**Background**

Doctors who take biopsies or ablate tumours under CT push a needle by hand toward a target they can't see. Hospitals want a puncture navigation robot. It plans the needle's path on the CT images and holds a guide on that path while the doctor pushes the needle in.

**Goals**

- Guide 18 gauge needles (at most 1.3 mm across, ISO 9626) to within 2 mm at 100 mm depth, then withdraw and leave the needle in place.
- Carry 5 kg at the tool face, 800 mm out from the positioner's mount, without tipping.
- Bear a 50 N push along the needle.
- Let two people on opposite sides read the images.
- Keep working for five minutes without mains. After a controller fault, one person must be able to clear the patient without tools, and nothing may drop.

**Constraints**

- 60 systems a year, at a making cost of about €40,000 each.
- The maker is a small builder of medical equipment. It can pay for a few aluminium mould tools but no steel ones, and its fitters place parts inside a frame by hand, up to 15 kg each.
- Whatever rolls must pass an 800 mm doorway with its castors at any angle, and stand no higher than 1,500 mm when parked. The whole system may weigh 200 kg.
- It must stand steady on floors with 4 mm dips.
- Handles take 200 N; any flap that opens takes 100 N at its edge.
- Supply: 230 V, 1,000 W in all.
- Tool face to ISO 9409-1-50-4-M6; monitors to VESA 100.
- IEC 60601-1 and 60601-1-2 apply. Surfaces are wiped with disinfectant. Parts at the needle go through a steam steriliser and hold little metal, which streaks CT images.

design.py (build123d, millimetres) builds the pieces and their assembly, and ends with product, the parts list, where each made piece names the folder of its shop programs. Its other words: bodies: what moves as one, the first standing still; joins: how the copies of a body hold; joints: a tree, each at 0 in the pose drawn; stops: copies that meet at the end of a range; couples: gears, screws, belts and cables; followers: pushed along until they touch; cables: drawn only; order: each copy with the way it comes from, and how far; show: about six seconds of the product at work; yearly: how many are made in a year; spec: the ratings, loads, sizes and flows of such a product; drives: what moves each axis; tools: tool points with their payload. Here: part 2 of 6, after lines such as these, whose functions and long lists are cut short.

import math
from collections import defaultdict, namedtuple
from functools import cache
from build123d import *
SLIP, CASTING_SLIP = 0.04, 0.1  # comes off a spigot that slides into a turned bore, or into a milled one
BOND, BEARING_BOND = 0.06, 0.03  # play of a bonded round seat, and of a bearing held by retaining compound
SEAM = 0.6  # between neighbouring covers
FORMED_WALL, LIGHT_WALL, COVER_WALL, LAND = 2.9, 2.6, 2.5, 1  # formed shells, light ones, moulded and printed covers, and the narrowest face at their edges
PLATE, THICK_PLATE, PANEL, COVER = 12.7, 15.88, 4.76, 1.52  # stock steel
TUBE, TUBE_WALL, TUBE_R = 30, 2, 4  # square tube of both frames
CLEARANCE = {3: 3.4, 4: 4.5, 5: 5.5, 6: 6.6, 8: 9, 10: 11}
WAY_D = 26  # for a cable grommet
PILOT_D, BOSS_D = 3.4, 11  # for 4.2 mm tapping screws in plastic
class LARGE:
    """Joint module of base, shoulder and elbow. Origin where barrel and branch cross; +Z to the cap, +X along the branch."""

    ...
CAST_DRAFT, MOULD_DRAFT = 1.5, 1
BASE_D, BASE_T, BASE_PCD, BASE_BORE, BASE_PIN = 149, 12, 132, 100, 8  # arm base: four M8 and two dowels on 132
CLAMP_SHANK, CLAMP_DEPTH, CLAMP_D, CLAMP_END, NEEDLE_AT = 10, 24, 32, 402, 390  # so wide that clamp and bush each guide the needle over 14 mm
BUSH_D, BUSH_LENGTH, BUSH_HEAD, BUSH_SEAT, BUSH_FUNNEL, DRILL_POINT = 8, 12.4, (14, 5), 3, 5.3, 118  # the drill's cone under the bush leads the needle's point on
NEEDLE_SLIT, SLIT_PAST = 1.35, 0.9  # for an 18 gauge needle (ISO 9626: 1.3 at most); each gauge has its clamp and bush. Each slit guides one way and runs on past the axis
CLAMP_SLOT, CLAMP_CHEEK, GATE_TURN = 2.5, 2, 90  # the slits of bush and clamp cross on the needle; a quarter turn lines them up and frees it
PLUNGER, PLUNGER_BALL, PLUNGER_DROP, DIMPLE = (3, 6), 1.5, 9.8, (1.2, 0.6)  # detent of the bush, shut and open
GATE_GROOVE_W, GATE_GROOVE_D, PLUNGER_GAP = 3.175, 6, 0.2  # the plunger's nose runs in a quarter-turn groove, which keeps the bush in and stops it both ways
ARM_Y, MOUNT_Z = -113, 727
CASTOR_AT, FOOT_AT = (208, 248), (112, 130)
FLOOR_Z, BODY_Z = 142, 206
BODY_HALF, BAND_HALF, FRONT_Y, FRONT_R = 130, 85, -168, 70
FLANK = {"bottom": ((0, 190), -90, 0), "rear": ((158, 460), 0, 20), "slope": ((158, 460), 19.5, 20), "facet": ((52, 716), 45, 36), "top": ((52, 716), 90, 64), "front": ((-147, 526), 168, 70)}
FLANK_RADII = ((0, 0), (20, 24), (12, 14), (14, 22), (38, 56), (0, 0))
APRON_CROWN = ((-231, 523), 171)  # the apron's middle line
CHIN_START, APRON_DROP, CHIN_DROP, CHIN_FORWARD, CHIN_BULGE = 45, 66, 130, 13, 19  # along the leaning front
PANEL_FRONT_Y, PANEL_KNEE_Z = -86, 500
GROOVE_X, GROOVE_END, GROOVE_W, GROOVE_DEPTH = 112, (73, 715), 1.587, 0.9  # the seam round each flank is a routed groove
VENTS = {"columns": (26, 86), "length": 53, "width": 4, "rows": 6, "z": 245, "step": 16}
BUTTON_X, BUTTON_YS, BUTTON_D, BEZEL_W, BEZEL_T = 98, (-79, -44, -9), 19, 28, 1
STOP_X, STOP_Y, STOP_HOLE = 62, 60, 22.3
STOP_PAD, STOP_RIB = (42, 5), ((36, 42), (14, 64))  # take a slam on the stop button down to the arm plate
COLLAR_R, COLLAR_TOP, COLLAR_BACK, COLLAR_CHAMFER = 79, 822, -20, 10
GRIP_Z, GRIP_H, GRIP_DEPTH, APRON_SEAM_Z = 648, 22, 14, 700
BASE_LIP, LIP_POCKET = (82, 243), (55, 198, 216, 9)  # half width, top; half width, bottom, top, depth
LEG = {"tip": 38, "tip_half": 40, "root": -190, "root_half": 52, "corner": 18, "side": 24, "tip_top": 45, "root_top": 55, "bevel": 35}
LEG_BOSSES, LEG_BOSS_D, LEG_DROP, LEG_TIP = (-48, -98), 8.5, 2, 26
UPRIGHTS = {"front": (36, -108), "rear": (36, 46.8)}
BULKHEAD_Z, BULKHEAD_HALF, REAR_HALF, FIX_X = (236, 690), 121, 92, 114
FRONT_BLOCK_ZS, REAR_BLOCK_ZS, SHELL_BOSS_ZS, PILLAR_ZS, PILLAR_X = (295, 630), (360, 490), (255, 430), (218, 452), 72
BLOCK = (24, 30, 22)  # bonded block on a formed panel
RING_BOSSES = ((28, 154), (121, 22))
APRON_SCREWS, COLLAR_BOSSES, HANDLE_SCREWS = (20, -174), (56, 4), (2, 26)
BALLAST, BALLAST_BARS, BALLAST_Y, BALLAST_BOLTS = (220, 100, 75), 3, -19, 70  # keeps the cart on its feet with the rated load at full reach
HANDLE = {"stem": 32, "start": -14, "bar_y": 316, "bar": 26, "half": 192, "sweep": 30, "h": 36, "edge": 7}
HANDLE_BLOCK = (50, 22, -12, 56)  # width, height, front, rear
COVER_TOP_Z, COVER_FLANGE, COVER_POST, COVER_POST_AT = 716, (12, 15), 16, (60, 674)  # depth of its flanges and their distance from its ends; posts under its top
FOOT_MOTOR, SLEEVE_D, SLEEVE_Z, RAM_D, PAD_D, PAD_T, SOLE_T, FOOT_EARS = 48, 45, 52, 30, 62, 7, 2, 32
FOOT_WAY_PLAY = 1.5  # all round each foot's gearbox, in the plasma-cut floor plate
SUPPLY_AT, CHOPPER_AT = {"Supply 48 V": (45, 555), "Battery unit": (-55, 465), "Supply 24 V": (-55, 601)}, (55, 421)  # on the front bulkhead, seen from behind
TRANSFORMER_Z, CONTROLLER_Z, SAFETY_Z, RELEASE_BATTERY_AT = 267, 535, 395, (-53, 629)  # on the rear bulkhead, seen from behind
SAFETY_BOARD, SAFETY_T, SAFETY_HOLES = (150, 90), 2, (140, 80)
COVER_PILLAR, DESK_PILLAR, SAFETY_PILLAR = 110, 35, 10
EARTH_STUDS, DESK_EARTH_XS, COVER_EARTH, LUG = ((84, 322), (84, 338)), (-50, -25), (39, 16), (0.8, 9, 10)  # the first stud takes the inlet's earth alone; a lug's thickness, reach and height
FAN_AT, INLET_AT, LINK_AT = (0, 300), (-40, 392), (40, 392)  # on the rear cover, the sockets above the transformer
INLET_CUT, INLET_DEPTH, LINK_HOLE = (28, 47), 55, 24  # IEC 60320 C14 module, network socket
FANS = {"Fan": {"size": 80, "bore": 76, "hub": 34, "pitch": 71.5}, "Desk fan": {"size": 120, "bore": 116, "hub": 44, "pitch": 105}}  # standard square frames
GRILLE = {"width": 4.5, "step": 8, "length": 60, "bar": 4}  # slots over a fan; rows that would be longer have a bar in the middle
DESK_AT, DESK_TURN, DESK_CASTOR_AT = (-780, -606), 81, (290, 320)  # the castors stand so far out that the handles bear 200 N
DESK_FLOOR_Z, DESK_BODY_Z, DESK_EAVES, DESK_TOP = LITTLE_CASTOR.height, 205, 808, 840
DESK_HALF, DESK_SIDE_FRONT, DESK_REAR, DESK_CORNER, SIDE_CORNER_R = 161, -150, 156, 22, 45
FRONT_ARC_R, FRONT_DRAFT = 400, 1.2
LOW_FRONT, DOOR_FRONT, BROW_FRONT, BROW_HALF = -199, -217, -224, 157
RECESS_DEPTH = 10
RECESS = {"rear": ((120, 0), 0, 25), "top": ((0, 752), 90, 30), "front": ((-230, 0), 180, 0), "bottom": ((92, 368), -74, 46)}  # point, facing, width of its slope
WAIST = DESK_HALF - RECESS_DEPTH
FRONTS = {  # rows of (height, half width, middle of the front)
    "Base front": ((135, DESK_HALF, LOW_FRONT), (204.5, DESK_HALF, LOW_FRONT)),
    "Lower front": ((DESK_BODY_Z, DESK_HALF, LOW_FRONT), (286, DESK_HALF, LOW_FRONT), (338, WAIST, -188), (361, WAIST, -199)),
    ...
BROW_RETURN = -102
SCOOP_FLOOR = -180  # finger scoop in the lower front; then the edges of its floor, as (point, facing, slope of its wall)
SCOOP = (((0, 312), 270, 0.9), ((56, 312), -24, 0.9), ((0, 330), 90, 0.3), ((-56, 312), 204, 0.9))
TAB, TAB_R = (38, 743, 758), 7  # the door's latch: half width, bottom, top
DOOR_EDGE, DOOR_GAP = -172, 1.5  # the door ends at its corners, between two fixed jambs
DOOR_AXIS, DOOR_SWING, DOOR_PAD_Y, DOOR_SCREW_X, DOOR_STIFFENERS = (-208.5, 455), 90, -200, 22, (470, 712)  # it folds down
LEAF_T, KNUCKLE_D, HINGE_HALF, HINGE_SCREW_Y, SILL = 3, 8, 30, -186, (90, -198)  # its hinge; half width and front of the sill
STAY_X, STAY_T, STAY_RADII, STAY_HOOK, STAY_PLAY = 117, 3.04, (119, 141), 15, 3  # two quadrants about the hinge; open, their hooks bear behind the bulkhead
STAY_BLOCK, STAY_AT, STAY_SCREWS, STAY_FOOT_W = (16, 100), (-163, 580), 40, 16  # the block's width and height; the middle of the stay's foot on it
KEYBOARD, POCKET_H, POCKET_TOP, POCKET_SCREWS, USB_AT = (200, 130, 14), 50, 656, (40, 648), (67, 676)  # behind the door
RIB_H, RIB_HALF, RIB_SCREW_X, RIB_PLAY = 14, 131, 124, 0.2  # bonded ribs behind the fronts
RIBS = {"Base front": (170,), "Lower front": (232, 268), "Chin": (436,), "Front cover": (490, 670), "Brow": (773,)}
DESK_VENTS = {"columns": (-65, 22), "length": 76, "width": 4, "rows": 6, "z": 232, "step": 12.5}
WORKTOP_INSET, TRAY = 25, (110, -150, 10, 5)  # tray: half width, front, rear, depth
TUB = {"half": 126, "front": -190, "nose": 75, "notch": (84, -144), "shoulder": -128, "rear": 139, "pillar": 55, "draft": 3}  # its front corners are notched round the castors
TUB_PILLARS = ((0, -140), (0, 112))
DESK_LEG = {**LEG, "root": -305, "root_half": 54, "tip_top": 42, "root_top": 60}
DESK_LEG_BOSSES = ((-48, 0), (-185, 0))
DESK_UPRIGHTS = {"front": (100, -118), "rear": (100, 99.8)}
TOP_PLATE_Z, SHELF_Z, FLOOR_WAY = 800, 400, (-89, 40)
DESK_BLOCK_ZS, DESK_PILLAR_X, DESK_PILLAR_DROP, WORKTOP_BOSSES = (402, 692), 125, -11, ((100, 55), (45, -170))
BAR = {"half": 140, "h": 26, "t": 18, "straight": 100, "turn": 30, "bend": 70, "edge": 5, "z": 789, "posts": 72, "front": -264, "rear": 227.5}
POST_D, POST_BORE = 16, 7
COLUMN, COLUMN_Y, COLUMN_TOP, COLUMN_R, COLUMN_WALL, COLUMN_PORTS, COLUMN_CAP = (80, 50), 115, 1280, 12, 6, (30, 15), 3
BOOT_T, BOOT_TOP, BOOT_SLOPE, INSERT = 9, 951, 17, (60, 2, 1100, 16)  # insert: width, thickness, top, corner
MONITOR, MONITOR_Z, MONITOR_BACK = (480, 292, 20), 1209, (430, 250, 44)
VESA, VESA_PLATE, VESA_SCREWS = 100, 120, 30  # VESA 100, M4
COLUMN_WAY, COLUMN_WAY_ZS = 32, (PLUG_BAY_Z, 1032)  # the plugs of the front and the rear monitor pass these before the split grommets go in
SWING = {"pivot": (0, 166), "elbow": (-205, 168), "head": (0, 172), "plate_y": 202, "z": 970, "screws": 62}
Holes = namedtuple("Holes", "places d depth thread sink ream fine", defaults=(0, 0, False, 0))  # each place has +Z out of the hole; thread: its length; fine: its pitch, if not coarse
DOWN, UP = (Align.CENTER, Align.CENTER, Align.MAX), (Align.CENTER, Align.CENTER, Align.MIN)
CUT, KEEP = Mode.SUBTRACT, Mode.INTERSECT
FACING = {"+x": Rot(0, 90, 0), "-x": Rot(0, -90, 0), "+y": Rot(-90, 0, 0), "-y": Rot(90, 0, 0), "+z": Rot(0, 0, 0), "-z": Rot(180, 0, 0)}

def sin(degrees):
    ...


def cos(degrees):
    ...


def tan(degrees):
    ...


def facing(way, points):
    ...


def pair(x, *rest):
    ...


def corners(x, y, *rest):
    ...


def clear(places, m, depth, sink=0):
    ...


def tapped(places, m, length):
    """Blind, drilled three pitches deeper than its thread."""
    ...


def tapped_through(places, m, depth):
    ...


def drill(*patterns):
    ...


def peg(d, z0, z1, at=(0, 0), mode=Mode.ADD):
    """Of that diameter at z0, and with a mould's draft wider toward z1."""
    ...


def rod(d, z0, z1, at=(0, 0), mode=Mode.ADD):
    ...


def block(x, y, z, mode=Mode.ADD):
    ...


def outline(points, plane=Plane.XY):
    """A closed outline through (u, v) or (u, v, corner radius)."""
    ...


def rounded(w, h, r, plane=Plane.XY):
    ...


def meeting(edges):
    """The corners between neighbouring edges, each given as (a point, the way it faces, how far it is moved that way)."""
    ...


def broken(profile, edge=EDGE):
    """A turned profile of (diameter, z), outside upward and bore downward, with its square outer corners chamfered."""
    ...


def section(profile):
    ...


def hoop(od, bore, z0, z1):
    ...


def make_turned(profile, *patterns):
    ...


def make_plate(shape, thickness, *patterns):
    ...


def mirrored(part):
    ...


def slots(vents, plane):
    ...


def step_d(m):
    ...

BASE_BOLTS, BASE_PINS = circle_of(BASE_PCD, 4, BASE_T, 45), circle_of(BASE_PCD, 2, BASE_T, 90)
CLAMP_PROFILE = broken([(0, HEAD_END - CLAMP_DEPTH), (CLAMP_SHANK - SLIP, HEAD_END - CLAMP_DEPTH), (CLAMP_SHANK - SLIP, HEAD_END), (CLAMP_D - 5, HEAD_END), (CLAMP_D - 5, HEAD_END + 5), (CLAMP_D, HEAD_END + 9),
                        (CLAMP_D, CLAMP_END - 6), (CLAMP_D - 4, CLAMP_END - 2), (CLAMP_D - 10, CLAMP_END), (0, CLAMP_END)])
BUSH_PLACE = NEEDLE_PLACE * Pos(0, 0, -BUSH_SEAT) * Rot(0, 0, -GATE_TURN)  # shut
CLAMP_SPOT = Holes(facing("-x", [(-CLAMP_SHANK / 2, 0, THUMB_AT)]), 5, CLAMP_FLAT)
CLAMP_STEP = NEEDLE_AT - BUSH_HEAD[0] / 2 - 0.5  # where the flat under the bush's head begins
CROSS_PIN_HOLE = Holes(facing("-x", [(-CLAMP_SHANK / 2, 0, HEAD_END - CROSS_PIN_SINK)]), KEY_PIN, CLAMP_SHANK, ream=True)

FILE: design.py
DETENT = BUSH_PLACE * Pos(0, 0, -PLUNGER_DROP) * FACING["-x"]  # on the needle's axis, +Z out along the plunger
PLUNGER_HOLE = tapped_through([DETENT * Pos(0, 0, CLAMP_D / 2)], PLUNGER[0], (CLAMP_D - BUSH_D) / 2 + 0.5)
GATE_ENDS = [Rot(0, 0, -turn) * Pos(-GATE_GROOVE_D / 2, 0, -PLUNGER_DROP) * FACING["-x"] for turn in (0, GATE_TURN)]  # on the groove's floor: shut, open
DIMPLES = Holes(GATE_ENDS, *DIMPLE)
BALL_AT = GATE_GROOVE_D / 2 + math.sqrt(PLUNGER_BALL**2 - DIMPLE[0] ** 2) / 2
CLAMP_HOLE = Holes([BUSH_PLACE], BUSH_D, BUSH_LENGTH + 0.5, ream=True)
BUSH_PROFILE = broken([(0, -BUSH_LENGTH), (BUSH_D - SLIP, -BUSH_LENGTH), (BUSH_D - SLIP, 0), (BUSH_HEAD[0], 0), BUSH_HEAD, (BUSH_FUNNEL, BUSH_HEAD[1]), (0, BUSH_HEAD[1] - BUSH_FUNNEL / 2)], 0.3)


def make_needle_clamp():
    """Of a plastic that bears the steriliser: it insulates the needle from the arm, and leaves no streaks in a CT scan."""
    with BuildPart() as clamp:
        revolve(section(CLAMP_PROFILE))
        block((-CLAMP_D, BUSH_SEAT - CLAMP_D / 2), (-CLAMP_D, CLAMP_D), (CLAMP_STEP, CLAMP_END), CUT)
        drill(CLAMP_SPOT, CLAMP_HOLE, CROSS_PIN_HOLE, PLUNGER_HOLE)
        with Locations(BUSH_PLACE * Pos(0, 0, -CLAMP_HOLE.depth)):
            Cone(0, BUSH_D / 2, BUSH_D / 2 / tan(DRILL_POINT / 2), align=DOWN, mode=CUT)
        for width, start in ((NEEDLE_SLIT, NEEDLE_AT - SLIT_PAST), (CLAMP_SLOT, NEEDLE_AT + CLAMP_CHEEK)):
            block((-CLAMP_D, CLAMP_D), (-width / 2, width / 2), (start, CLAMP_END), CUT)
    return clamp.part


def make_needle_bush():
    """Finger and thumb turn it by its knurled head."""
    groove = section(hoop(BUSH_D + 1, GATE_GROOVE_D, -PLUNGER_DROP - GATE_GROOVE_W / 2, -PLUNGER_DROP + GATE_GROOVE_W / 2))
    with BuildPart() as bush:
        revolve(section(BUSH_PROFILE))
        block((-SLIT_PAST, BUSH_HEAD[0]), (-NEEDLE_SLIT / 2, NEEDLE_SLIT / 2), (-BUSH_LENGTH, BUSH_HEAD[1]), CUT)
        revolve(Rot(0, 0, 180 - GATE_TURN) * groove, revolution_arc=GATE_TURN, mode=CUT)
        with Locations(*GATE_ENDS):
            Cylinder(GATE_GROOVE_W / 2, BUSH_D - GATE_GROOVE_D, align=UP, mode=CUT)
        drill(DIMPLES)
    return bush.part


# ---------------------------------------------------------------- arm cart: shells, in the cart's coordinates

DECK_Z, ARM_PLATE_Z = FLOOR_Z + THICK_PLATE, MOUNT_Z - THICK_PLATE
FRONT_WALL_Y, REAR_WALL_Y = (UPRIGHTS[k][1] + TUBE / 2 for k in ("front", "rear"))  # the bulkheads' front faces
REAR_Y = FLANK["rear"][0][0] + FLANK["rear"][2]
BEVEL = BODY_HALF - BAND_HALF
LEAN = 180 - FLANK["front"][1]
# On the leaning front where the chin begins: +X across, +Y up the front, +Z out of it
CHIN = Plane((0, *FLANK["front"][0]), (1, 0, 0), (0, -cos(LEAN), sin(LEAN))).location * Pos(0, CHIN_START, 0)


def flank_edges(x, inset=0):
    return {k: (p, a, run * (BODY_HALF - x) / BEVEL - inset * math.hypot(1, run / BEVEL)) for k, (p, a, run) in FLANK.items()}


def flank(x, inset=0):
    """The body's outline from the side, at x on its bevel."""
    share = (BODY_HALF - x) / BEVEL
    radii = [a and a + (b - a) * share - inset for a, b in FLANK_RADII]
    return outline([(*p, r) for p, r in zip(meeting(list(flank_edges(x, inset).values())), radii)], Plane.YZ.offset(x))


def on_bevel(edge, x, y):
    """A place on the bevel of that edge, +Z out of it."""
    (y0, z0), a, moved = flank_edges(x)[edge]
    return Plane((x, y, z0 + (moved - (y - y0) * cos(a)) / sin(a)), z_dir=(FLANK[edge][2] / BEVEL, cos(a), sin(a))).location


def panel_edge(grown=0):
    """Where the side panel meets the front shell: down from the chin's start, as (y, z, corner radius)."""
    start = CHIN.position
    edges = [((-300, 0), 180, 0), ((start.Y, start.Z), 270 - LEAN, grown), ((PANEL_FRONT_Y, PANEL_KNEE_Z), 225, grown), ((PANEL_FRONT_Y, 0), 180, grown), ((0, 180), 270, 0)]
    return [(*p, r) for p, r in zip(meeting(edges), (0, 20 - grown, 70 - grown, 0))]


def flank_skin(inset=0, past=0):
    with BuildPart() as skin:
        loft([flank(BODY_HALF - inset, inset), flank(BAND_HALF - past, inset)], ruled=True)
        if inset:
            fillet([e for e in skin.faces().sort_by(Axis.X)[-1].edges() if e.center().Z > BODY_Z], 2.5)
    return skin.part


BUTTON_PLACES = [on_bevel("top", BUTTON_X, y) for y in BUTTON_YS]
BUTTON_HOLES = Holes(BUTTON_PLACES, BUTTON_D + 0.5, FORMED_WALL + 1)


def bezel_outline():
    """The oblong plate round the three buttons, along x."""
    with BuildSketch() as bezel:
        SlotCenterToCenter(BUTTON_YS[-1] - BUTTON_YS[0], BEZEL_W)
        with Locations(*[(y - BUTTON_YS[1], 0) for y in BUTTON_YS]):
            Circle(BUTTON_HOLES.d / 2, mode=CUT)
    return bezel.sketch


def make_button_bezel():
    return make_plate(bezel_outline(), BEZEL_T)


def groove_line(side=0):
    """The seam on the flank's bevel, from the panel's front edge over the top, as (y, z, corner radius)."""
    edges = [(p, a, moved + side) for p, a, moved in flank_edges(GROOVE_X).values()]
    radii = [a + (b - a) * (BODY_HALF - GROOVE_X) / BEVEL + side for a, b in FLANK_RADII]
    start = CHIN.position
    bends = meeting([((start.Y, start.Z - 4), 270 - LEAN, 0), edges[5], edges[4], edges[3], (GROOVE_END, -45, 0)])
    return [(*p, r) for p, r in zip(bends, (0, radii[4], radii[3], 0))]


def slit(line, plane):
    """What the smallest cutter takes along that line."""
    with BuildSketch() as sketch:
        add(outline(line(GROOVE_W / 2) + line(-GROOVE_W / 2)[::-1]))
        with Locations(line()[0][:2], line()[-1][:2]):
            Circle(GROOVE_W / 2)
    return plane * sketch.sketch


def make_side_panel(side):
    """Formed; side is 1 for the one with the buttons."""
    edge = panel_edge()
    with BuildPart() as panel:
        add(flank_skin())
        add(flank_skin(FORMED_WALL, 1), mode=CUT)
        split(bisect_by=Plane.XY.offset(BODY_Z))
        extrude(outline([*edge, (edge[0][0], edge[-1][1])], Plane.YZ), BODY_HALF + 1, mode=CUT)
        extrude(slots(VENTS, Plane.YZ), BODY_HALF + 1, mode=CUT)
        extrude(slit(groove_line, Plane.YZ.offset(GROOVE_X - GROOVE_DEPTH)), 4, mode=CUT)
        if side > 0:
            drill(BUTTON_HOLES._replace(places=[p * Pos(0, 0, 0.2) for p in BUTTON_PLACES]))
    return panel.part if side > 0 else mirrored(panel.part)


def body_plan(inset=0, z=0):
    half, front, rear = BODY_HALF - inset, FRONT_Y + inset, REAR_Y - inset
    shoulder = FLANK["rear"][0][0] - inset * 0.65
    return outline([(-half, front, FRONT_R - inset), (half, front, FRONT_R - inset), (half, shoulder, 6), (BAND_HALF, rear), (-BAND_HALF, rear), (-half, shoulder, 6)], Plane.XY.offset(z))


def u_shape(half, drop, out, forward=0, above=0):
    """A U on the leaning front, that far out of it; its bottom stands forward."""
    with BuildSketch() as u:
        with BuildLine():
            for side in (-1, 1):
                Bezier((side * half, 0), (side * half, -drop), (0, -drop))
            Polyline((-half, 0), (-half, above), (half, above), (half, 0))
        make_face()
    return CHIN * Pos(0, 0, out) * Rot(-math.degrees(math.atan(forward / drop)), 0, 0) * u.sketch


def chin_skin(inset=0):
    run, slant = FLANK["front"][2], inset * math.hypot(1, BEVEL / FLANK["front"][2])
    back = u_shape(BODY_HALF - 0.3 - slant, CHIN_DROP - slant * 1.15, 0, above=20)
    with BuildPart() as chin:
        middle = u_shape((BODY_HALF + BAND_HALF) / 2 - slant, (CHIN_DROP + APRON_DROP) / 2 - slant * 1.15, run / 2 - LAND / 2, CHIN_FORWARD / 2 + CHIN_BULGE - inset / 2, 20)
        loft([back, middle, u_shape(BAND_HALF + SEAM - slant, APRON_DROP + SEAM - slant * 1.15, run - LAND, CHIN_FORWARD - inset, 20)])
        extrude(back, 60, dir=(0, cos(LEAN), -sin(LEAN)))
    return chin.part


def lip_outline(grown=0):
    half, top = BASE_LIP[0] + grown, BASE_LIP[1] + grown
    return outline([(-half - 8, BODY_Z - 8), (half + 8, BODY_Z - 8), (half, top, 20), (-half, top, 20)], Plane.XZ)


SHELL_BOSSES = [(x, FRONT_WALL_Y, z) for z in SHELL_BOSS_ZS for x in (-FIX_X, FIX_X)]


def lower_skin(inset):
    with BuildPart() as skin:
        extrude(body_plan(inset, BODY_Z - bool(inset)), 400)
        split(bisect_by=Plane.XZ.offset(-PANEL_FRONT_Y - 20 - bool(inset)), keep=Keep.TOP)
        add(chin_skin(inset))
    return skin.part


def make_front_shell():
    edge = panel_edge(SEAM)
    with BuildPart() as room:
        add(lower_skin(COVER_WALL))
        for x, y, z in SHELL_BOSSES:
            block((x - math.copysign(BOSS_D / 2, x), math.copysign(BODY_HALF, x)), (y - 16, y), (z - BOSS_D / 2, z + BOSS_D / 2), CUT)
    with BuildPart() as shell:
        add(lower_skin(0))
        add(room.part, mode=CUT)
        extrude(outline([*edge, (0, edge[-1][1]), (0, 700), (edge[0][0], 700)], Plane.YZ), BODY_HALF + 1, both=True, mode=CUT)
        extrude(u_shape(BAND_HALF - 0.4, APRON_DROP - 0.4, 45, above=10), 50, mode=CUT)
        extrude(lip_outline(SEAM), -2 * FRONT_Y, mode=CUT)
        drill(Holes(facing("+y", SHELL_BOSSES), PILOT_D, 13))
    return shell.part


def hood_skin(inset=0):
    """The dark band over the top: crowned in front, with the collar round the arm's base."""
    sections = []
    for x in (-BAND_HALF, 0, BAND_HALF):
        edges = {k: (p, a, moved - inset) for k, (p, a, moved) in flank_edges(BAND_HALF).items()}
        edges["bottom"] = ((0, 480 - inset), -90, 0)
        edges["front"] = edges["front"] if x else (*APRON_CROWN, -inset)
        del edges["rear"]
        radii = (0, *(r - inset for _, r in FLANK_RADII[2:5]), 0)
        sections.append(outline([(*p, r) for p, r in zip(meeting(list(edges.values())), radii)], Plane.YZ.offset(x)))
    r, back, top = COLLAR_R - inset, COLLAR_BACK - inset, COLLAR_TOP - inset
    with BuildPart() as collar:
        with BuildSketch(Plane.XY.offset(660)):
            with BuildLine():
                ThreePointArc((-r, ARM_Y), (0, ARM_Y - r), (r, ARM_Y))
                Polyline((r, ARM_Y), (r, back), (-r, back), (-r, ARM_Y))
            make_face()
        extrude(amount=top - 660)
        chamfer(collar.faces().sort_by(Axis.Z)[-1].edges(), COLLAR_CHAMFER - inset * 0.6)
    y = APRON_CROWN[0][0] + (GRIP_Z - APRON_CROWN[0][1]) * tan(180 - APRON_CROWN[1]) + GRIP_DEPTH + inset
    with BuildPart() as skin:
        loft(sections)
        add(collar.part)
        scoop = [(y - 30, GRIP_Z + inset + 8), (y, GRIP_Z + inset, 2), (y - 2, GRIP_Z - GRIP_H / 2 - inset / 2, 6), (y - 30, GRIP_Z - 2 * GRIP_H - inset * 1.4)]
        extrude(outline(scoop, Plane.YZ), BODY_HALF, both=True, mode=CUT)
    return skin.part


@cache
def hood():
    with BuildPart() as shell:
        add(hood_skin())
        add(hood_skin(COVER_WALL), mode=CUT)
        block((SEAM / 2 - BAND_HALF + 0.2, BAND_HALF - SEAM / 2 - 0.2), (-300, 300), (500, 900), KEEP)
        rod(step_d(LARGE) + 2 * LARGE.band_wall, COLLAR_TOP - 5, COLLAR_TOP, (0, ARM_Y), CUT)  # closes round the base's seal band, as stretched into its groove
    return shell.part


APRON_POINTS = pair(*APRON_SCREWS, ARM_PLATE_Z)
LEDGE_T = 5


def make_apron():
    with BuildPart() as ledge:  # under the arm plate's nose
        block((-30, 30), (-230, APRON_SCREWS[1] + 8), (ARM_PLATE_Z - LEDGE_T, ARM_PLATE_Z))
        add(hood_skin(1), mode=KEEP)
    with BuildPart() as seam_line:
        block((-BODY_HALF, BODY_HALF), (-300, ARM_Y), (APRON_SEAM_Z, APRON_SEAM_Z + GROOVE_W))
        add(hood_skin(GROOVE_DEPTH), mode=CUT)
    with BuildPart() as apron:
        add(hood())
        add(seam_line.part, mode=CUT)
        split(bisect_by=Plane.XZ.offset(SEAM / 2 - ARM_Y), keep=Keep.TOP)
        extrude(u_shape(BAND_HALF - 0.4 - SEAM / 2, APRON_DROP - 0.4 - SEAM, -80, above=300), 200, mode=KEEP)
        add(ledge.part)
        drill(clear(facing("+z", APRON_POINTS), 4, LEDGE_T))
    return apron.part


HANDLE_Z = MOUNT_Z + HANDLE_BLOCK[1]
STOP_PLACE = Plane((STOP_X, STOP_Y, sum(FLANK["facet"][0]) + FLANK["facet"][2] / sin(45) - STOP_Y), z_dir=(0, 1, 1)).location
RELEASE_PLACE = Pos(-2 * STOP_X, 0, 0) * STOP_PLACE  # across the handle from the stop button
COLLAR_POINTS = pair(*COLLAR_BOSSES, MOUNT_Z)


def make_collar_back():
    roof = FLANK["top"][0][1] + FLANK["top"][2]
    with BuildPart() as prop:
        with Locations(STOP_PLACE):
            Cylinder(STOP_PAD[0] / 2, STOP_PAD[1], align=DOWN)
        block(*STOP_RIB, (MOUNT_Z, roof))
        add(hood_skin(1), mode=KEEP)
    with BuildPart() as back:
        add([hood(), prop.part])
        split(bisect_by=Plane.XZ.offset(-SEAM / 2 - ARM_Y), keep=Keep.BOTTOM)
        split(bisect_by=Plane.XY.offset(COVER_TOP_Z + 1))
        block((-HANDLE["stem"] - 1, HANDLE["stem"] + 1), (HANDLE["start"] - 1, 200), (HANDLE_Z - 0.8, HANDLE_Z + HANDLE["h"] + 0.8), CUT)
        for x, y, z in COLLAR_POINTS:
            rod(BOSS_D, z, roof - 1, (x, y))
        drill(Holes(facing("-z", COLLAR_POINTS), PILOT_D, 19), Holes([STOP_PLACE * Pos(0, 0, 1)], STOP_HOLE, STOP_PAD[1] + 2), Holes([RELEASE_PLACE * Pos(0, 0, 1)], BUTTON_HOLES.d, COVER_WALL + 2))
    return back.part


def leg_places(castor, foot):
    """Origin on the floor under each castor's stem, +X outward along its leg."""
    return [Pos(sx * castor[0], sy * castor[1], 0) * Rot(0, 0, math.degrees(math.atan2(sy * (castor[1] - foot[1]), sx * (castor[0] - foot[0])))) for sx, sy, in corners(1, 1)]


LEGS = leg_places(CASTOR_AT, FOOT_AT)
FOOT_X = -math.dist(CASTOR_AT, FOOT_AT)  # along a leg


def leg_top(leg, x):
    return leg["tip_top"] + (leg["root_top"] - leg["tip_top"]) * (leg["tip"] - x) / (leg["tip"] - leg["root"])


def leg_skin(leg, floor, inset=0):
    """A faceted leg; with an inset it is the room inside, open below and at the root."""
    taper = math.degrees(math.atan((leg["root_half"] - leg["tip_half"]) / (leg["tip"] - leg["root"])))
    bottom, rise = floor - LEG_DROP, leg["root_top"] - leg["side"] + 1

    def plan(z, moved):
        draft = (z - bottom) * tan(MOULD_DRAFT)
        sides = [((leg["tip"], -leg["tip_half"]), taper - 90), ((leg["tip"] - leg["corner"], -leg["tip_half"]), -45), ((leg["tip"], 0), 0),
                 ((leg["tip"] - leg["corner"], leg["tip_half"]), 45), ((leg["tip"], leg["tip_half"]), 90 - taper)]
        return outline(meeting([*[(p, a, -moved - draft) for p, a in sides], ((leg["root"], 0), 180, abs(inset) - draft)]), Plane.XY.offset(z))

    shoulder = bottom + leg["side"] - inset * tan(leg["bevel"] / 2)
    slope = math.degrees(math.atan(leg_top(leg, 0) - leg_top(leg, 1)))
    with BuildPart() as skin:
        loft([plan(bottom - abs(inset), inset), plan(shoulder, inset), plan(shoulder + rise, inset + rise * tan(leg["bevel"]))], ruled=True)
        split(bisect_by=Plane(Pos(leg["tip"], 0, bottom + leg["tip_top"] - inset) * Rot(0, slope, 0)), keep=Keep.BOTTOM)
    return skin.part


def leg_shell(leg, floor, deck, bosses):
    with BuildPart() as room:
        add(leg_skin(leg, floor, COVER_WALL))
        for at in bosses:
            peg(LEG_BOSS_D, deck, floor + 100, at, CUT)
    with BuildPart() as cover:
        add(leg_skin(leg, floor))
        add(room.part, mode=CUT)
        for at in bosses:  # cored, with half the usual draft
            depth, mouth = floor + leg_top(leg, at[0]) - LEG_DROP - COVER_WALL - deck, PILOT_D / 2 + 0.05
            with Locations((*at, deck)):
                Cone(mouth, mouth - depth * tan(MOULD_DRAFT) / 2, depth, align=UP, mode=CUT)
    return cover.part


def cut_with_land(tool, core, across):
    """Where the tool leaves a wall slantwise, it is taken square through the skin outside the core, so that no feather edge stays."""
    lands = [(face & tool, across * math.copysign(1, face.normal_at().dot(across))) for face in core.faces() if abs(face.normal_at().dot(across)) > 0.75]
    add([tool, *[Solid.extrude(face, out * 2 * LAND) for patch, out in lands if patch for face in patch.faces()]], mode=CUT)


def make_leg_cover():
    return leg_shell(LEG, FLOOR_Z, DECK_Z, [(x, 0) for x in LEG_BOSSES])


def ring_points(end):
    return [p for x, y in RING_BOSSES for p in pair(x, end * y, DECK_Z)]


def make_base_cover(end):
    """Half of the dark ring under the body; end is -1 for the front, which has the raised lip and its pocket."""
    half, low, high, depth = LIP_POCKET
    with BuildPart() as room:
        extrude(body_plan(COVER_WALL - 1, FLOOR_Z - 5), 120)
        for x, y, z in ring_points(end):
            out = (1.2, 1) if abs(x) > abs(y) else (1, 1.2)
            block(*[(v - math.copysign(BOSS_D / 2, v), v * k + math.copysign(BOSS_D / 2, v)) for v, k in zip((x, y), out)], (z, z + 20), CUT)
        block((-half - COVER_WALL, half + COVER_WALL), (FRONT_Y - 1, FRONT_Y + depth + COVER_WALL), (low - COVER_WALL, high + COVER_WALL), CUT)
    with BuildPart() as lip:
        extrude(body_plan(-1, BODY_Z - 10), 60)
        extrude(lip_outline(), -2 * FRONT_Y, mode=KEEP)
    with BuildPart() as cover:
        extrude(body_plan(-1, FLOOR_Z - LEG_DROP), BODY_Z - SEAM - FLOOR_Z + LEG_DROP)
        if end < 0:
            add(lip.part)
        add(room.part, mode=CUT)
        split(bisect_by=Plane.XZ.offset(-end * SEAM / 2), keep=Keep.TOP if end < 0 else Keep.BOTTOM)  # in two halves
        for leg in (leg for leg in LEGS if leg.position.Y * end > 0):
            cut_with_land(leg_skin(LEG, FLOOR_Z, -0.4).moved(leg), Solid.extrude(body_plan(LAND - 1, FLOOR_Z - 5).face(), (0, 0, 80)), Vector(1, 0, 0))
        if end < 0:
            block((-half, half), (FRONT_Y - 2, FRONT_Y + depth), (low, high), CUT)
        drill(Holes(facing("-z", ring_points(end)), PILOT_D, 15))
    return cover.part


# ---------------------------------------------------------------- arm cart: frame. Plates lie on z = 0; upright ones have x across and y up


def spots(places, points):
    """Where points of each place lie, as (x, y)."""
    return [tuple((place * Pos(*p, 0)).position)[:2] for place in places for p in points]


def through(points, size, thickness, thread=False, sink=0):
    places = facing("+z", [(*p[:2], thickness) for p in points])
    return tapped_through(places, size, thickness) if thread else clear(places, size, thickness, sink)


def reamed(points, size, thickness):
    return Holes(facing("+z", [(*p[:2], thickness) for p in points]), size, thickness, ream=True)


def upright_points(uprights):
    return [p for x, y in uprights.values() for p in pair(x, y)]


def steel_legs(legs, root, half):
    return [leg * outline([(root, -half), (LEG_TIP, -LEG_TIP, LEG_TIP - 4), (LEG_TIP, LEG_TIP, LEG_TIP - 4), (root, half)]) for leg in legs]


def floor_outline():
    with BuildSketch() as plate:
        add([body_plan(COVER_WALL), *steel_legs(LEGS, LEG["root"] - 6, LEG["root_half"])])
        for leg in LEGS:
            with Locations(leg * Pos(FOOT_X - FOOT_MOTOR / 2, 0)):
                SlotCenterToCenter(FOOT_MOTOR, SLEEVE_D + 2 * FOOT_WAY_PLAY, mode=CUT)
            for side in (-1, 1):  # the leg cover's walls sit in these slits
                ends = ((LEG["tip"], LEG["tip_half"]), (LEG["root"] - 3, LEG["root_half"]))
                add(leg * outline([(x, side * (y + 1), 2) for x, y in ends] + [(x, side * (y - COVER_WALL - 1), 2) for x, y in ends[::-1]]), mode=CUT)
    return plate.sketch


FOOT_SCREWS = [(FOOT_X, -FOOT_EARS), (FOOT_X, FOOT_EARS)]
BALLAST_POINTS = pair(BALLAST_BOLTS, BALLAST_Y)
FLOOR_HOLES = (through(spots(LEGS, [(0, 0)]), 12, THICK_PLATE, True), through(spots(LEGS, FOOT_SCREWS), 6, THICK_PLATE, True), through(BALLAST_POINTS, 10, THICK_PLATE, True),
               through(spots(LEGS, [(x, 0) for x in LEG_BOSSES]) + ring_points(-1) + ring_points(1), 4, THICK_PLATE), through(upright_points(UPRIGHTS), 10, THICK_PLATE))  # the last vent the uprights


def make_floor_plate():
    return make_plate(floor_outline(), THICK_PLATE, *FLOOR_HOLES)


def make_upright(length):
    with BuildPart() as upright:
        extrude(rounded(TUBE, TUBE, TUBE_R), length)
        extrude(rounded(TUBE - 2 * TUBE_WALL, TUBE - 2 * TUBE_WALL, TUBE_R - TUBE_WALL), length, mode=CUT)
    return upright.part


def arm_plate_outline():
    half, rear = BASE_D / 2, REAR_WALL_Y + 5
    with BuildSketch() as plate:
        with Locations((0, ARM_Y)):
            Circle(BASE_D / 2)
        add(outline([(-half, ARM_Y), (half, ARM_Y), (half, rear, 8), (-half, rear, 8)]))
        with Locations((0, ARM_Y)):
            Circle(WAY_D / 2, mode=CUT)
    return plate.sketch


ARM_BOLTS, ARM_PINS = ([(x, ARM_Y + y) for x, y, _ in points] for points in (BASE_BOLTS, BASE_PINS))

HANDLE_POINTS = [(0, y) for y in HANDLE_SCREWS]
ARM_PLATE_HOLES = (through(ARM_BOLTS, 8, THICK_PLATE, True), reamed(ARM_PINS, BASE_PIN, THICK_PLATE), through(APRON_POINTS, 4, THICK_PLATE, True),
                   through(HANDLE_POINTS, 8, THICK_PLATE), through(COLLAR_POINTS, 4, THICK_PLATE))


def make_arm_plate():
    return make_plate(arm_plate_outline(), THICK_PLATE, *ARM_PLATE_HOLES)


SUPPLY_POINTS, CHOPPER_POINTS = {"Supply 48 V": corners(32.5, 80), "Battery unit": corners(39, 55), "Supply 24 V": corners(39, 55)}, pair(39, 0)
CONTROLLER_POINTS, TRANSFORMER_POINTS, DESK_TRANSFORMER_POINTS = corners(66, 45), corners(81, 29), corners(66, 35)
RELEASE_BATTERY_POINTS = pair(33, 0)
REAR_WAYS = [(0, 457), (0, 640)]


def shifted(points, up, aside=0):
    return [(x + aside, y + up) for x, y in points]


def bulkhead_outline(front):
    """The rear one has ways for the cables, and is narrow, with ears, so that a driver passes it."""
    low, high = BULKHEAD_Z
    with BuildSketch() as plate:
        if front:
            add(outline([(-BULKHEAD_HALF, low, 4), (BULKHEAD_HALF, low, 4), (BULKHEAD_HALF, high - 40, 4), (BULKHEAD_HALF - 20, high, 4), (20 - BULKHEAD_HALF, high, 4), (-BULKHEAD_HALF, high - 40, 4)]))
        else:
            add(outline([(-REAR_HALF, BODY_Z - 2, 4), (REAR_HALF, BODY_Z - 2, 4), (REAR_HALF, high, 4), (-REAR_HALF, high, 4)]))
            with Locations(*[(0, z) for z in REAR_BLOCK_ZS]):
                RectangleRounded(2 * BULKHEAD_HALF, 30, 4)
            with Locations(*REAR_WAYS):
                Circle(WAY_D / 2, mode=CUT)
    return plate.sketch


def block_points(zs, x=FIX_X):
    return [p for z in zs for p in pair(x, z)]


SAFETY_POINTS = corners(SAFETY_HOLES[0] / 2, SAFETY_HOLES[1] / 2)
COVER_PILLARS = block_points(PILLAR_ZS, PILLAR_X)
BULKHEAD_HOLES = {
    True: (reamed(block_points(FRONT_BLOCK_ZS), 4, PANEL), through(shifted(CHOPPER_POINTS, *CHOPPER_AT[::-1]), 4, PANEL, True),
           through(block_points(SHELL_BOSS_ZS) + [p for unit, (x, z) in SUPPLY_AT.items() for p in shifted(SUPPLY_POINTS[unit], z, x)], 4, PANEL)),
    False: (through(block_points(REAR_BLOCK_ZS) + shifted(CONTROLLER_POINTS, CONTROLLER_Z) + shifted(TRANSFORMER_POINTS, TRANSFORMER_Z) + COVER_PILLARS + list(EARTH_STUDS), 4, PANEL, True),
            through(shifted(RELEASE_BATTERY_POINTS, *RELEASE_BATTERY_AT[::-1]), 4, PANEL, True), through(shifted(SAFETY_POINTS, SAFETY_Z), 3, PANEL, True))}


def make_bulkhead(front):
    return make_plate(bulkhead_outline(front), PANEL, *BULKHEAD_HOLES[front])


BALLAST_HOLES = through(pair(BALLAST_BOLTS, 0), 10, BALLAST[2])


def make_ballast():
    return make_plate(rounded(*BALLAST[:2], 0), BALLAST[2], BALLAST_HOLES)


BLOCK_HOLE = BODY_HALF - FORMED_WALL - FIX_X  # from the block's bonded face


def make_panel_block():
    """Bonded behind a formed panel by its face x = 0; the screw runs along z."""
    with BuildPart() as piece:
        block((0, 5), (-BLOCK[2], BLOCK[2]), (0, BLOCK[1]))
        block((0, BLOCK[0]), (-BLOCK[2] / 2, BLOCK[2] / 2), (0, 8))
        drill(clear(facing("+z", [(BLOCK_HOLE, 0, 8)]), 4, 8))
    return piece.part


HANDLE_BLOCK_HOLES = through(HANDLE_POINTS, 8, HANDLE_BLOCK[1])


def make_handle_block():
    w, h, front, rear = HANDLE_BLOCK
    return make_plate(outline([(-w / 2, front), (w / 2, front), (w / 2, rear), (-w / 2, rear)]), h, HANDLE_BLOCK_HOLES)


def handle_outline():
    h = HANDLE
    right = [(h["stem"], h["start"], 10), (h["stem"], h["bar_y"], 24), (h["half"] / 2, h["bar_y"], 200), (h["half"] - 6, h["bar_y"] - h["sweep"], 10),
             (h["half"] + 2, h["bar_y"] - h["sweep"] + h["bar"], 10), (h["half"] / 2 + 4, h["bar_y"] + h["bar"], 220)]
    return outline(right + [(-x, y, r) for x, y, r in right[::-1]])


HANDLE_HOLES = tapped(facing("-z", [(*p, -HANDLE["h"] / 2) for p in HANDLE_POINTS]), 8, 20)


def handle_skin():
    with BuildPart() as handle:
        extrude(handle_outline(), HANDLE["h"] / 2, taper=CAST_DRAFT)
        fillet(handle.faces().sort_by(Axis.Z)[-1].edges(), HANDLE["edge"])
        mirror(about=Plane.XY)
    return handle.part


def make_push_handle():
    with BuildPart() as handle:
        add(handle_skin())
        drill(HANDLE_HOLES)
    return handle.part


BEND_R = 2
COVER_HALF, COVER_ANGLE = BAND_HALF - SEAM, FLANK["slope"][1]
COVER_KNEE = meeting([flank_edges(BAND_HALF)[k] for k in ("rear", "slope", "top")])[0][1]
COVER_SLANT = (COVER_TOP_Z - COVER_KNEE) / cos(COVER_ANGLE)
COVER_UPPER = Pos(0, COVER_KNEE, 0) * Rot(COVER_ANGLE, 0, 0)  # the outer face of its slanted half, from the knee
COVER_TOP_SCREWS = pair(COVER_POST_AT[0], (COVER_POST_AT[1] - COVER_KNEE + COVER * sin(COVER_ANGLE)) / cos(COVER_ANGLE))
COVER_POST_LENGTH = COVER_PILLAR + COVER - COVER_TOP_SCREWS[0][1] * sin(COVER_ANGLE) - COVER * cos(COVER_ANGLE)
COVER_POST_END = Pos(0, 0, COVER_POST_LENGTH) * Rot(-COVER_ANGLE, 0, 0)
COVER_POST_HOLE = tapped([COVER_POST_END], 4, 8)


def cover_earth(inlet):
    return inlet[0] + COVER_EARTH[0], inlet[1] + COVER_EARTH[1]


def fan_points(unit):
    return corners(FANS[unit]["pitch"] / 2, FANS[unit]["pitch"] / 2)


def grille_slots(unit):
    """As (x, y, length) from the fan's middle; over the large fan they fill its bore."""
    step, start = GRILLE["step"], GRILLE["bar"] / 2
    if unit == "Fan":
        return [(0, step * k, GRILLE["length"]) for k in range(-3, 4)]
    rows = [(step * k, round(math.sqrt((FANS[unit]["bore"] / 2) ** 2 - (step * k) ** 2))) for k in range(-6, 7)]
    return [slot for y, end in rows for slot in pair((start + end) / 2, y, end - start)]


def service_openings(fan, inlet, links, screws, unit="Fan"):
    """Cut-outs of a rear cover: fan slots and screws, mains inlet, earth stud, network sockets, cover screws."""
    with BuildSketch() as holes:
        for x, y, length in grille_slots(unit):
            with Locations((fan[0] + x, fan[1] + y)):
                SlotOverall(length, GRILLE["width"])
        with Locations(inlet):
            Rectangle(*INLET_CUT)
        with Locations(*links):
            Circle(LINK_HOLE / 2)
        with Locations(*[(fan[0] + x, fan[1] + z) for x, z in fan_points(unit)], cover_earth(inlet), *screws):
            Circle(CLEARANCE[4] / 2)
    return holes.sketch


def cover_reliefs():
    """Notches at the ends of the flanges, on the slanted half."""
    width, margin = 2 * BEND_R, COVER_FLANGE[1]
    with BuildSketch() as notches:
        with Locations(*pair(COVER_HALF, margin - width / 2), *pair(COVER_HALF, COVER_SLANT - margin + width / 2)):
            Rectangle(2 * (BEND_R + 2 * COVER), width)
    return notches.sketch


def make_rear_cover():
    """Seen from inside, x across and y up; its outer face is z = 0."""
    edges = [((BODY_Z, 0), 180, 0), ((0, 0), 270, 0), ((COVER_KNEE, 0), 270 + COVER_ANGLE, 0), ((COVER_KNEE, 0), COVER_ANGLE, COVER_SLANT),
             ((COVER_KNEE, 0), 90 + COVER_ANGLE, COVER), ((0, 0), 90, COVER)]
    depth, margin = COVER_FLANGE  # the slanted half is a channel
    right = [(COVER_HALF, 0, BEND_R + COVER), (COVER_HALF, depth, 0), (COVER_HALF - COVER, depth, 0), (COVER_HALF - COVER, COVER, BEND_R)]
    with BuildPart() as cover:
        extrude(outline([(*p, r) for p, r in zip(meeting(edges), (0, BEND_R + COVER, 0, 0, BEND_R, 0))], Plane.YZ), COVER_HALF, both=True)
        extrude(service_openings(FAN_AT, INLET_AT, [LINK_AT], COVER_PILLARS), COVER, mode=CUT)
        across, length = Plane(COVER_UPPER * Plane.XZ.offset(-margin).location), 2 * margin - COVER_SLANT
        extrude(rounded(2 * BODY_HALF, 2 * depth, 0, across), length, mode=CUT)
        extrude(outline(right + [(-x, z, r) for x, z, r in right[::-1]], across), length)
        extrude(COVER_UPPER * cover_reliefs(), COVER, mode=CUT)
        drill(clear([COVER_UPPER * Pos(*p, COVER) for p in COVER_TOP_SCREWS], 4, COVER))
    return cover.part


def make_cover_post():
    """Welded to the rear bulkhead by its face z = 0, +Y up."""
    with BuildPart() as post:
        Box(COVER_POST, COVER_POST, COVER_POST_LENGTH + COVER_POST, align=UP)
        split(bisect_by=Plane(COVER_POST_END), keep=Keep.BOTTOM)
        drill(COVER_POST_HOLE)
    return post.part


WIPER_PROFILE = broken([(RAM_D + 0.2, SLEEVE_Z - 3), (PAD_D, SLEEVE_Z - 3), (PAD_D, SLEEVE_Z + 2), (SLEEVE_D + 5, SLEEVE_Z + 2), (SLEEVE_D + 5, SLEEVE_Z + 8), (SLEEVE_D + 2 * BOND, SLEEVE_Z + 8), (SLEEVE_D + 2 * BOND, SLEEVE_Z), (RAM_D + 0.2, SLEEVE_Z)])
PAD_TOP = SOLE_T + PAD_T
PAD_PROFILE = broken([(2.24 * 6 + 0.4, SOLE_T), (PAD_D, SOLE_T), (PAD_D, PAD_TOP), (CLEARANCE[6], PAD_TOP), (CLEARANCE[6], SOLE_T + (2.24 * 6 + 0.4 - CLEARANCE[6]) / 2)])


def make_wiper_ring():
    """Keeps grit off the ram, which it clears."""
    return make_turned(WIPER_PROFILE)


def make_foot_pad():
    return make_turned(PAD_PROFILE)


def sole_outline():
    with BuildSketch() as sole:
        Circle(PAD_D / 2 - 1)
        Circle(9, mode=CUT)
    return sole.sketch


def make_foot_sole():
    return make_plate(sole_outline(), SOLE_T)


def make_safety_board():
    return make_plate(rounded(*SAFETY_BOARD, 3), SAFETY_T, Holes(facing("+z", [(*p, SAFETY_T) for p in SAFETY_POINTS]), 3.2, SAFETY_T))


# ---------------------------------------------------------------- planning cart: shells, about the cart's own middle

DESK_DECK_Z = DESK_FLOOR_Z + PLATE
DESK_WALL_Y, RAIL_Y = DESK_UPRIGHTS["front"][1] - TUBE / 2, DESK_UPRIGHTS["rear"][1] + TUBE / 2  # the bulkhead's rear face, the rails' front face
DESK_LEGS = leg_places(DESK_CASTOR_AT, [v - 100 for v in DESK_CASTOR_AT])


def desk_plan(half, front, z, rear=DESK_REAR, inset=0, draft=0, rear_r=0):
    """A bowed front between straight sides, which keep their width at the side panels' front edge."""
    arc, corner = FRONT_ARC_R - inset, DESK_CORNER - inset
    side = [(half - inset + (y - DESK_SIDE_FRONT) * tan(draft), y) for y in (front + 20, rear - inset)]
    with BuildSketch() as plan:
        with BuildLine():
            x, y = side[0][0], front + FRONT_ARC_R - math.sqrt(arc**2 - side[0][0] ** 2)
            ThreePointArc((-x, y), (0, front + inset), (x, y))
            Polyline((x, y), side[1], (-side[1][0], side[1][1]), (-x, y))
        make_face()
        fillet(plan.vertices().sort_by(Axis.Y)[:2], corner)
        if rear_r:
            fillet(plan.vertices().sort_by(Axis.Y)[-2:], rear_r)
    return Pos(0, 0, z) * plan.sketch


def scoop(grown):
    with BuildPart() as hollow:
        loft([outline([(*p, 5 + grown + out / 3) for p in meeting([(p, a, slope * out + grown * math.hypot(1, slope)) for p, a, slope in SCOOP])], Plane.XZ.offset(out - SCOOP_FLOOR)) for out in (-grown, 25)], ruled=True)
        fillet(hollow.faces().sort_by(Axis.Y)[-1].edges(), 2 + grown)
    return hollow.part


def front_skin(name, inset=0, past=0):
    """The solid behind one of the formed fronts; past: how far it runs on beyond the piece's ends."""
    rows = FRONTS[name]
    slopes = [math.atan((b[2] - a[2]) / (b[0] - a[0])) for a, b in zip(rows, rows[1:])]
    sections = []
    for k, (z, half, front) in enumerate(rows):
        a, b = slopes[max(k - 1, 0)], slopes[min(k, len(slopes) - 1)]
        mean, mitre, on = (a + b) / 2, inset / math.cos((a - b) / 2), past * ((k == len(rows) - 1) - (k == 0))
        z, front = (z + on, front + on * math.tan(a)) if on else (z - mitre * math.sin(mean), front)
        sections.append(desk_plan(half, front, z, BROW_RETURN + 20, inset / math.cos(a) if on else mitre * math.cos(mean), FRONT_DRAFT))
    with BuildPart() as skin:
        loft(sections, ruled=True)
        if name == "Lower front":
            add(scoop(inset), mode=CUT)
    return skin.part


def latch_window(inset=0):
    half, low, high = TAB
    return [(x * (half - inset), z, TAB_R - inset) for x, z in ((-1, low + inset), (1, low + inset), (1, high - inset), (-1, high - inset))]


FRONT_RETURNS = {name: {"Brow": BROW_RETURN, "Front cover": DOOR_EDGE}.get(name, DESK_SIDE_FRONT - SEAM) for name in FRONTS}
POST_POINTS = pair(BAR["posts"], BAR["z"])
BROW_HOLES = Holes(facing("-y", [(x, BROW_FRONT, z) for x, z in POST_POINTS]), POST_D + 1, 16)


def make_front(name):
    rows = FRONTS[name]
    with BuildPart() as front:
        add(front_skin(name, 0, 2))
        add(front_skin(name, LIGHT_WALL, 3), mode=CUT)
        block((-200, 200), (-300, FRONT_RETURNS[name]), (rows[0][0], rows[-1][0]), KEEP)
        if name == "Front cover":
            extrude(outline(latch_window(), Plane.XZ), 300, mode=CUT)
        if name == "Brow":
            drill(BROW_HOLES)
    return front.part


RIB_KINDS = {"Low rib": (DESK_HALF, LOW_FRONT), "Door rib": (WAIST, DOOR_FRONT), "Brow rib": (BROW_HALF, BROW_FRONT)}
RIB_BACK = DESK_WALL_Y - PANEL


def make_rib(name):
    """Bonded behind a front, screwed to the bulkhead."""
    with BuildPart() as rib:
        extrude(desk_plan(*RIB_KINDS[name], 0, inset=LIGHT_WALL + RIB_PLAY), RIB_H)
        block((-RIB_HALF, RIB_HALF), (-300, RIB_BACK), (0, RIB_H), KEEP)
        with BuildSketch():
            add(desk_plan(*RIB_KINDS[name], 0, inset=12))
            Rectangle(2 * RIB_HALF - 28, 600, mode=KEEP)
        extrude(amount=RIB_H, mode=CUT)
        drill(Holes(facing("+y", pair(RIB_SCREW_X, RIB_BACK, RIB_H / 2)), PILOT_D, 14))
    return rib.part


def make_door_jamb(side):
    """The dark strip between the door and a side panel, on two feet that are screwed to the bulkhead."""
    rows = FRONTS["Front cover"]
    with BuildPart() as jamb:
        add(front_skin("Front cover"))
        block((WAIST - 7, DESK_HALF), (DOOR_EDGE + DOOR_GAP, DESK_SIDE_FRONT - SEAM), (rows[0][0], rows[-1][0]), KEEP)
        for z in RIBS["Front cover"]:
            block((RIB_SCREW_X - 7, WAIST - 5), (DOOR_EDGE + DOOR_GAP, RIB_BACK), (z - RIB_H / 2, z + RIB_H / 2))
            drill(Holes(facing("+y", [(RIB_SCREW_X, RIB_BACK, z)]), PILOT_D, 14))
    return jamb.part if side > 0 else mirrored(jamb.part)


def make_door_stiffener():
    """Bonded behind the door; its flat takes the hinge or the latch."""
    with BuildPart() as stiffener:
        extrude(desk_plan(WAIST, DOOR_FRONT, 0, inset=LIGHT_WALL + RIB_PLAY), RIB_H)
        block((-SILL[0], SILL[0]), (-300, DOOR_PAD_Y), (0, RIB_H), KEEP)
        drill(Holes(facing("+y", pair(DOOR_SCREW_X, DOOR_PAD_Y, RIB_H / 2)), PILOT_D, 11))
    return stiffener.part


STAY_POINTS = [(STAY_AT[0], STAY_AT[1] + side * STAY_SCREWS) for side in (-1, 1)]
STAY_HOLES = through(STAY_POINTS, 4, STAY_T)
STAY_REACH = DESK_WALL_Y - DOOR_AXIS[0]  # from the hinge to the face that the hooks bear on
STAY_SPAN = [math.sqrt(r**2 - reach**2) for r, reach in zip(STAY_RADII, (STAY_REACH, STAY_REACH - PANEL))]  # where a stay passes the bulkhead, above the hinge


def stay_outline():
    """From the side, with the door shut."""
    inner, outer = STAY_RADII
    low, near, far = -STAY_REACH - STAY_HOOK, STAY_SPAN[0], STAY_SPAN[1] + STAY_HOOK
    with BuildSketch() as stay:
        with Locations(DOOR_AXIS):
            Circle(outer)
            Circle(inner, mode=CUT)
        with Locations((STAY_AT[0], DOOR_AXIS[1] - STAY_REACH)):
            Rectangle(2 * outer, 2 * outer, align=Align.MIN, mode=KEEP)
        add(Pos(*DOOR_AXIS) * outline([(near, low, 4), (far, low, 4), (far, -STAY_REACH, 1), (near, -STAY_REACH)]))
        with Locations(STAY_AT):
            RectangleRounded(STAY_FOOT_W, STAY_BLOCK[1], 5)
    return stay.sketch


def make_door_stay():
    return make_plate(stay_outline(), STAY_T, STAY_HOLES)


def make_stay_block():
    """Bonded behind the door; turned over, it fits the other side."""
    width, height = STAY_BLOCK
    with BuildPart() as piece:
        extrude(desk_plan(WAIST, DOOR_FRONT, 0, inset=LIGHT_WALL + RIB_PLAY), height / 2, both=True)
        block((STAY_X - width, STAY_X), (-300, STAY_AT[0] + STAY_FOOT_W / 2), (-height, height), KEEP)
        drill(Holes(facing("+x", [(STAY_X, y, z - STAY_AT[1]) for y, z in STAY_POINTS]), PILOT_D, width))
    return piece.part


SILL_TOP = DOOR_AXIS[1] - LEAF_T


def make_keyboard_pocket():
    """Stands on the sill and shuts the bulkhead's window. Its back is z = 0, +Y is up."""
    half, depth = KEYBOARD[0] / 2 + 0.5, KEYBOARD[2] + 1
    with BuildPart() as pocket:
        block((-half - COVER_WALL, half + COVER_WALL), (SILL_TOP, POCKET_TOP), (0, COVER_WALL))
        block((-half - COVER_WALL, half + COVER_WALL), (SILL_TOP, SILL_TOP + POCKET_H), (0, depth + 2 * COVER_WALL))
        block((-half, half), (SILL_TOP + COVER_WALL, POCKET_TOP), (COVER_WALL, COVER_WALL + depth), CUT)
        drill(through(pair(*POCKET_SCREWS), 4, COVER_WALL))
    return pocket.part


def desk_side_skin(inset=0):
    x = DESK_HALF - inset
    with BuildPart() as skin:
        block((WAIST - 10, x), (DESK_SIDE_FRONT - 20, DESK_REAR + 20), (DESK_BODY_Z - 20, DESK_EAVES + 20))
        loft([outline([(*p, r + 12 * (1 - share) if r else 0) for p, r in zip(meeting([(p, a, -run * share) for p, a, run in RECESS.values()]), (16, 0, 0, 16))], Plane.YZ.offset(x - RECESS_DEPTH * share))
              for share in (-0.1, 1)], ruled=True, mode=CUT)
    return skin.part


def desk_side_outline():
    return [(DESK_SIDE_FRONT, DESK_BODY_Z), (DESK_REAR, DESK_BODY_Z), (DESK_REAR, DESK_EAVES - 0.5), (DESK_SIDE_FRONT, DESK_EAVES - 0.5, SIDE_CORNER_R)]


def make_desk_side(side):
    with BuildPart() as panel:
        add(desk_side_skin())
        add(desk_side_skin(LIGHT_WALL), mode=CUT)
        extrude(outline(desk_side_outline(), Plane.YZ), DESK_HALF + 1, mode=KEEP)
        extrude(slots(DESK_VENTS, Plane.YZ), DESK_HALF + 1, mode=CUT)
    return panel.part if side > 0 else mirrored(panel.part)


def worktop_skin(inset=0, past=0):
    rise, slant = DESK_TOP - DESK_EAVES, WORKTOP_INSET / (DESK_TOP - DESK_EAVES)
    half, front, rear, depth = TRAY
    moved, wall = [(z, (z - DESK_EAVES) * slant) for z in (DESK_EAVES - past, DESK_EAVES + rise - inset)], inset * math.hypot(1, slant)
    with BuildPart() as skin:
        loft([desk_plan(DESK_HALF - d, BROW_FRONT + d, z, DESK_REAR - d, wall, rear_r=7 - wall / 2) for z, d in moved], ruled=True)
        loft([outline([(-half - d, front - d, 12 + d), (half + d, front - d, 12 + d), (half + d, rear + d, 12 + d), (-half - d, rear + d, 12 + d)], Plane.XY.offset(z - inset))
              for z, d in ((DESK_TOP - depth, inset / 4 - 10), (DESK_TOP + 1, inset / 4 + 2))], ruled=True, mode=CUT)
    return skin.part


def column_hole():
    w, d = COLUMN[0] / 2 + 1, COLUMN[1] / 2 + 1
    return [(-w, COLUMN_Y - d - BOOT_T, 8), (w, COLUMN_Y - d - BOOT_T, 8), (w, COLUMN_Y + d, 12), (-w, COLUMN_Y + d, 12)]


POWER_PLACE = Pos(68, 58, DESK_TOP)
WORKTOP_HOLES = Holes([POWER_PLACE], BUTTON_D + 0.5, FORMED_WALL + 1)


def make_worktop():
    with BuildPart() as top:
        add(worktop_skin())
        add(worktop_skin(FORMED_WALL, 1), mode=CUT)
        extrude(outline(column_hole(), Plane.XY.offset(DESK_EAVES - 1)), 50, mode=CUT)
        drill(WORKTOP_HOLES)
    return top.part


TOP_PLATE_TOP = TOP_PLATE_Z + PANEL
WORKTOP_POINTS = pair(*WORKTOP_BOSSES[0]) + pair(*WORKTOP_BOSSES[1])


def make_worktop_boss():
    """Bonded under the worktop, screwed from below."""
    top = DESK_TOP - FORMED_WALL - TOP_PLATE_TOP
    return make_turned([(PILOT_D, 0), (14, 0), (14, top - 10), (24, top - 3), (24, top), (0, top), (0, 18), (PILOT_D, 18)])


TUB_FLOOR, TUB_TOP = DESK_FLOOR_Z - TUB["pillar"], DESK_FLOOR_Z - 0.4
TUB_HOLES = clear(facing("-z", [(*p, TUB_FLOOR - LIGHT_WALL) for p in TUB_PILLARS]), 4, LIGHT_WALL + 1)


def tub_plan(z, inset):
    t = TUB
    right = [(t["nose"], t["front"], 10 - inset), (*t["notch"], 20 + inset), (t["half"], t["shoulder"], 10 - inset), (t["half"], t["rear"], 10 - inset)]
    rim = right + [(-x, y, r) for x, y, r in right[::-1]]
    moved = (z - TUB_TOP) * tan(t["draft"]) - inset
    edges = [(a, math.degrees(math.atan2(a[0] - b[0], b[1] - a[1])), moved) for a, b in zip(rim[-1:] + rim, rim)]
    return outline([(*p, r) for p, (_, _, r) in zip(meeting(edges), rim)])


def tub_skin(inset=0, past=0):
    with BuildPart() as skin:
        loft([Pos(0, 0, z) * tub_plan(z, inset) for z in (TUB_FLOOR - LIGHT_WALL + inset, TUB_TOP + past)], ruled=True)
    return skin.part


def make_belly_pan():
    with BuildPart() as pan:
        add(tub_skin())
        add(tub_skin(LIGHT_WALL, 1), mode=CUT)
        drill(TUB_HOLES)
    return pan.part


def make_desk_leg_cover(k):
    """The k-th of the four; it stops at the base's outline."""
    with BuildPart() as cover:
        add(leg_shell(DESK_LEG, DESK_FLOOR_Z, DESK_DECK_Z, DESK_LEG_BOSSES))
        base = Solid.extrude(desk_plan(DESK_HALF, LOW_FRONT, 100, inset=-0.5).face(), (0, 0, 120)).moved(DESK_LEGS[k].inverse())
        cut_with_land(base, leg_skin(DESK_LEG, DESK_FLOOR_Z, LAND), Vector(0, 1, 0))
    return cover.part


def column_outline(inset=0):
    w, d = COLUMN[0] / 2 - inset, COLUMN[1] / 2 - inset
    return [(-w, -d, 8 - inset), (w, -d, 8 - inset), (w, d, COLUMN_R - inset), (-w, d, COLUMN_R - inset)]


def column_room():
    """The profile's hollow; its corners are left full for the screws."""
    w, d, x, y = COLUMN[0] / 2 - COLUMN_WALL, COLUMN[1] / 2 - COLUMN_WALL, COLUMN_PORTS[0] - 6, COLUMN_PORTS[1] - 6
    right = [(x, -d, 2), (x, -y, 4), (w, -y, 2), (w, y, 2), (x, y, 4), (x, d, 2)]
    return right + [(-u, v, r) for u, v, r in right[::-1]]


COLUMN_H = COLUMN_TOP - TOP_PLATE_TOP
COLUMN_FRONT, COLUMN_BACK = COLUMN_Y - COLUMN[1] / 2, COLUMN_Y + COLUMN[1] / 2
VESA_ZS, SWING_ZS = (MONITOR_Z - VESA_SCREWS, MONITOR_Z + VESA_SCREWS), (SWING["z"] - SWING["screws"] / 2, SWING["z"] + SWING["screws"] / 2)
COLUMN_HOLES = (
    tapped(facing("-z", corners(*COLUMN_PORTS, 0)), 6, 16),
    tapped_through(facing("-y", [(0, -COLUMN[1] / 2, z - TOP_PLATE_TOP) for z in VESA_ZS]) + facing("+y", [(0, COLUMN[1] / 2, z - TOP_PLATE_TOP) for z in SWING_ZS]), 5, COLUMN_WALL),
    Holes([Pos(0, side * COLUMN[1] / 2, z - TOP_PLATE_TOP) * FACING[face] for side, face, z in zip((-1, 1), ("-y", "+y"), COLUMN_WAY_ZS)], COLUMN_WAY, COLUMN_WALL))
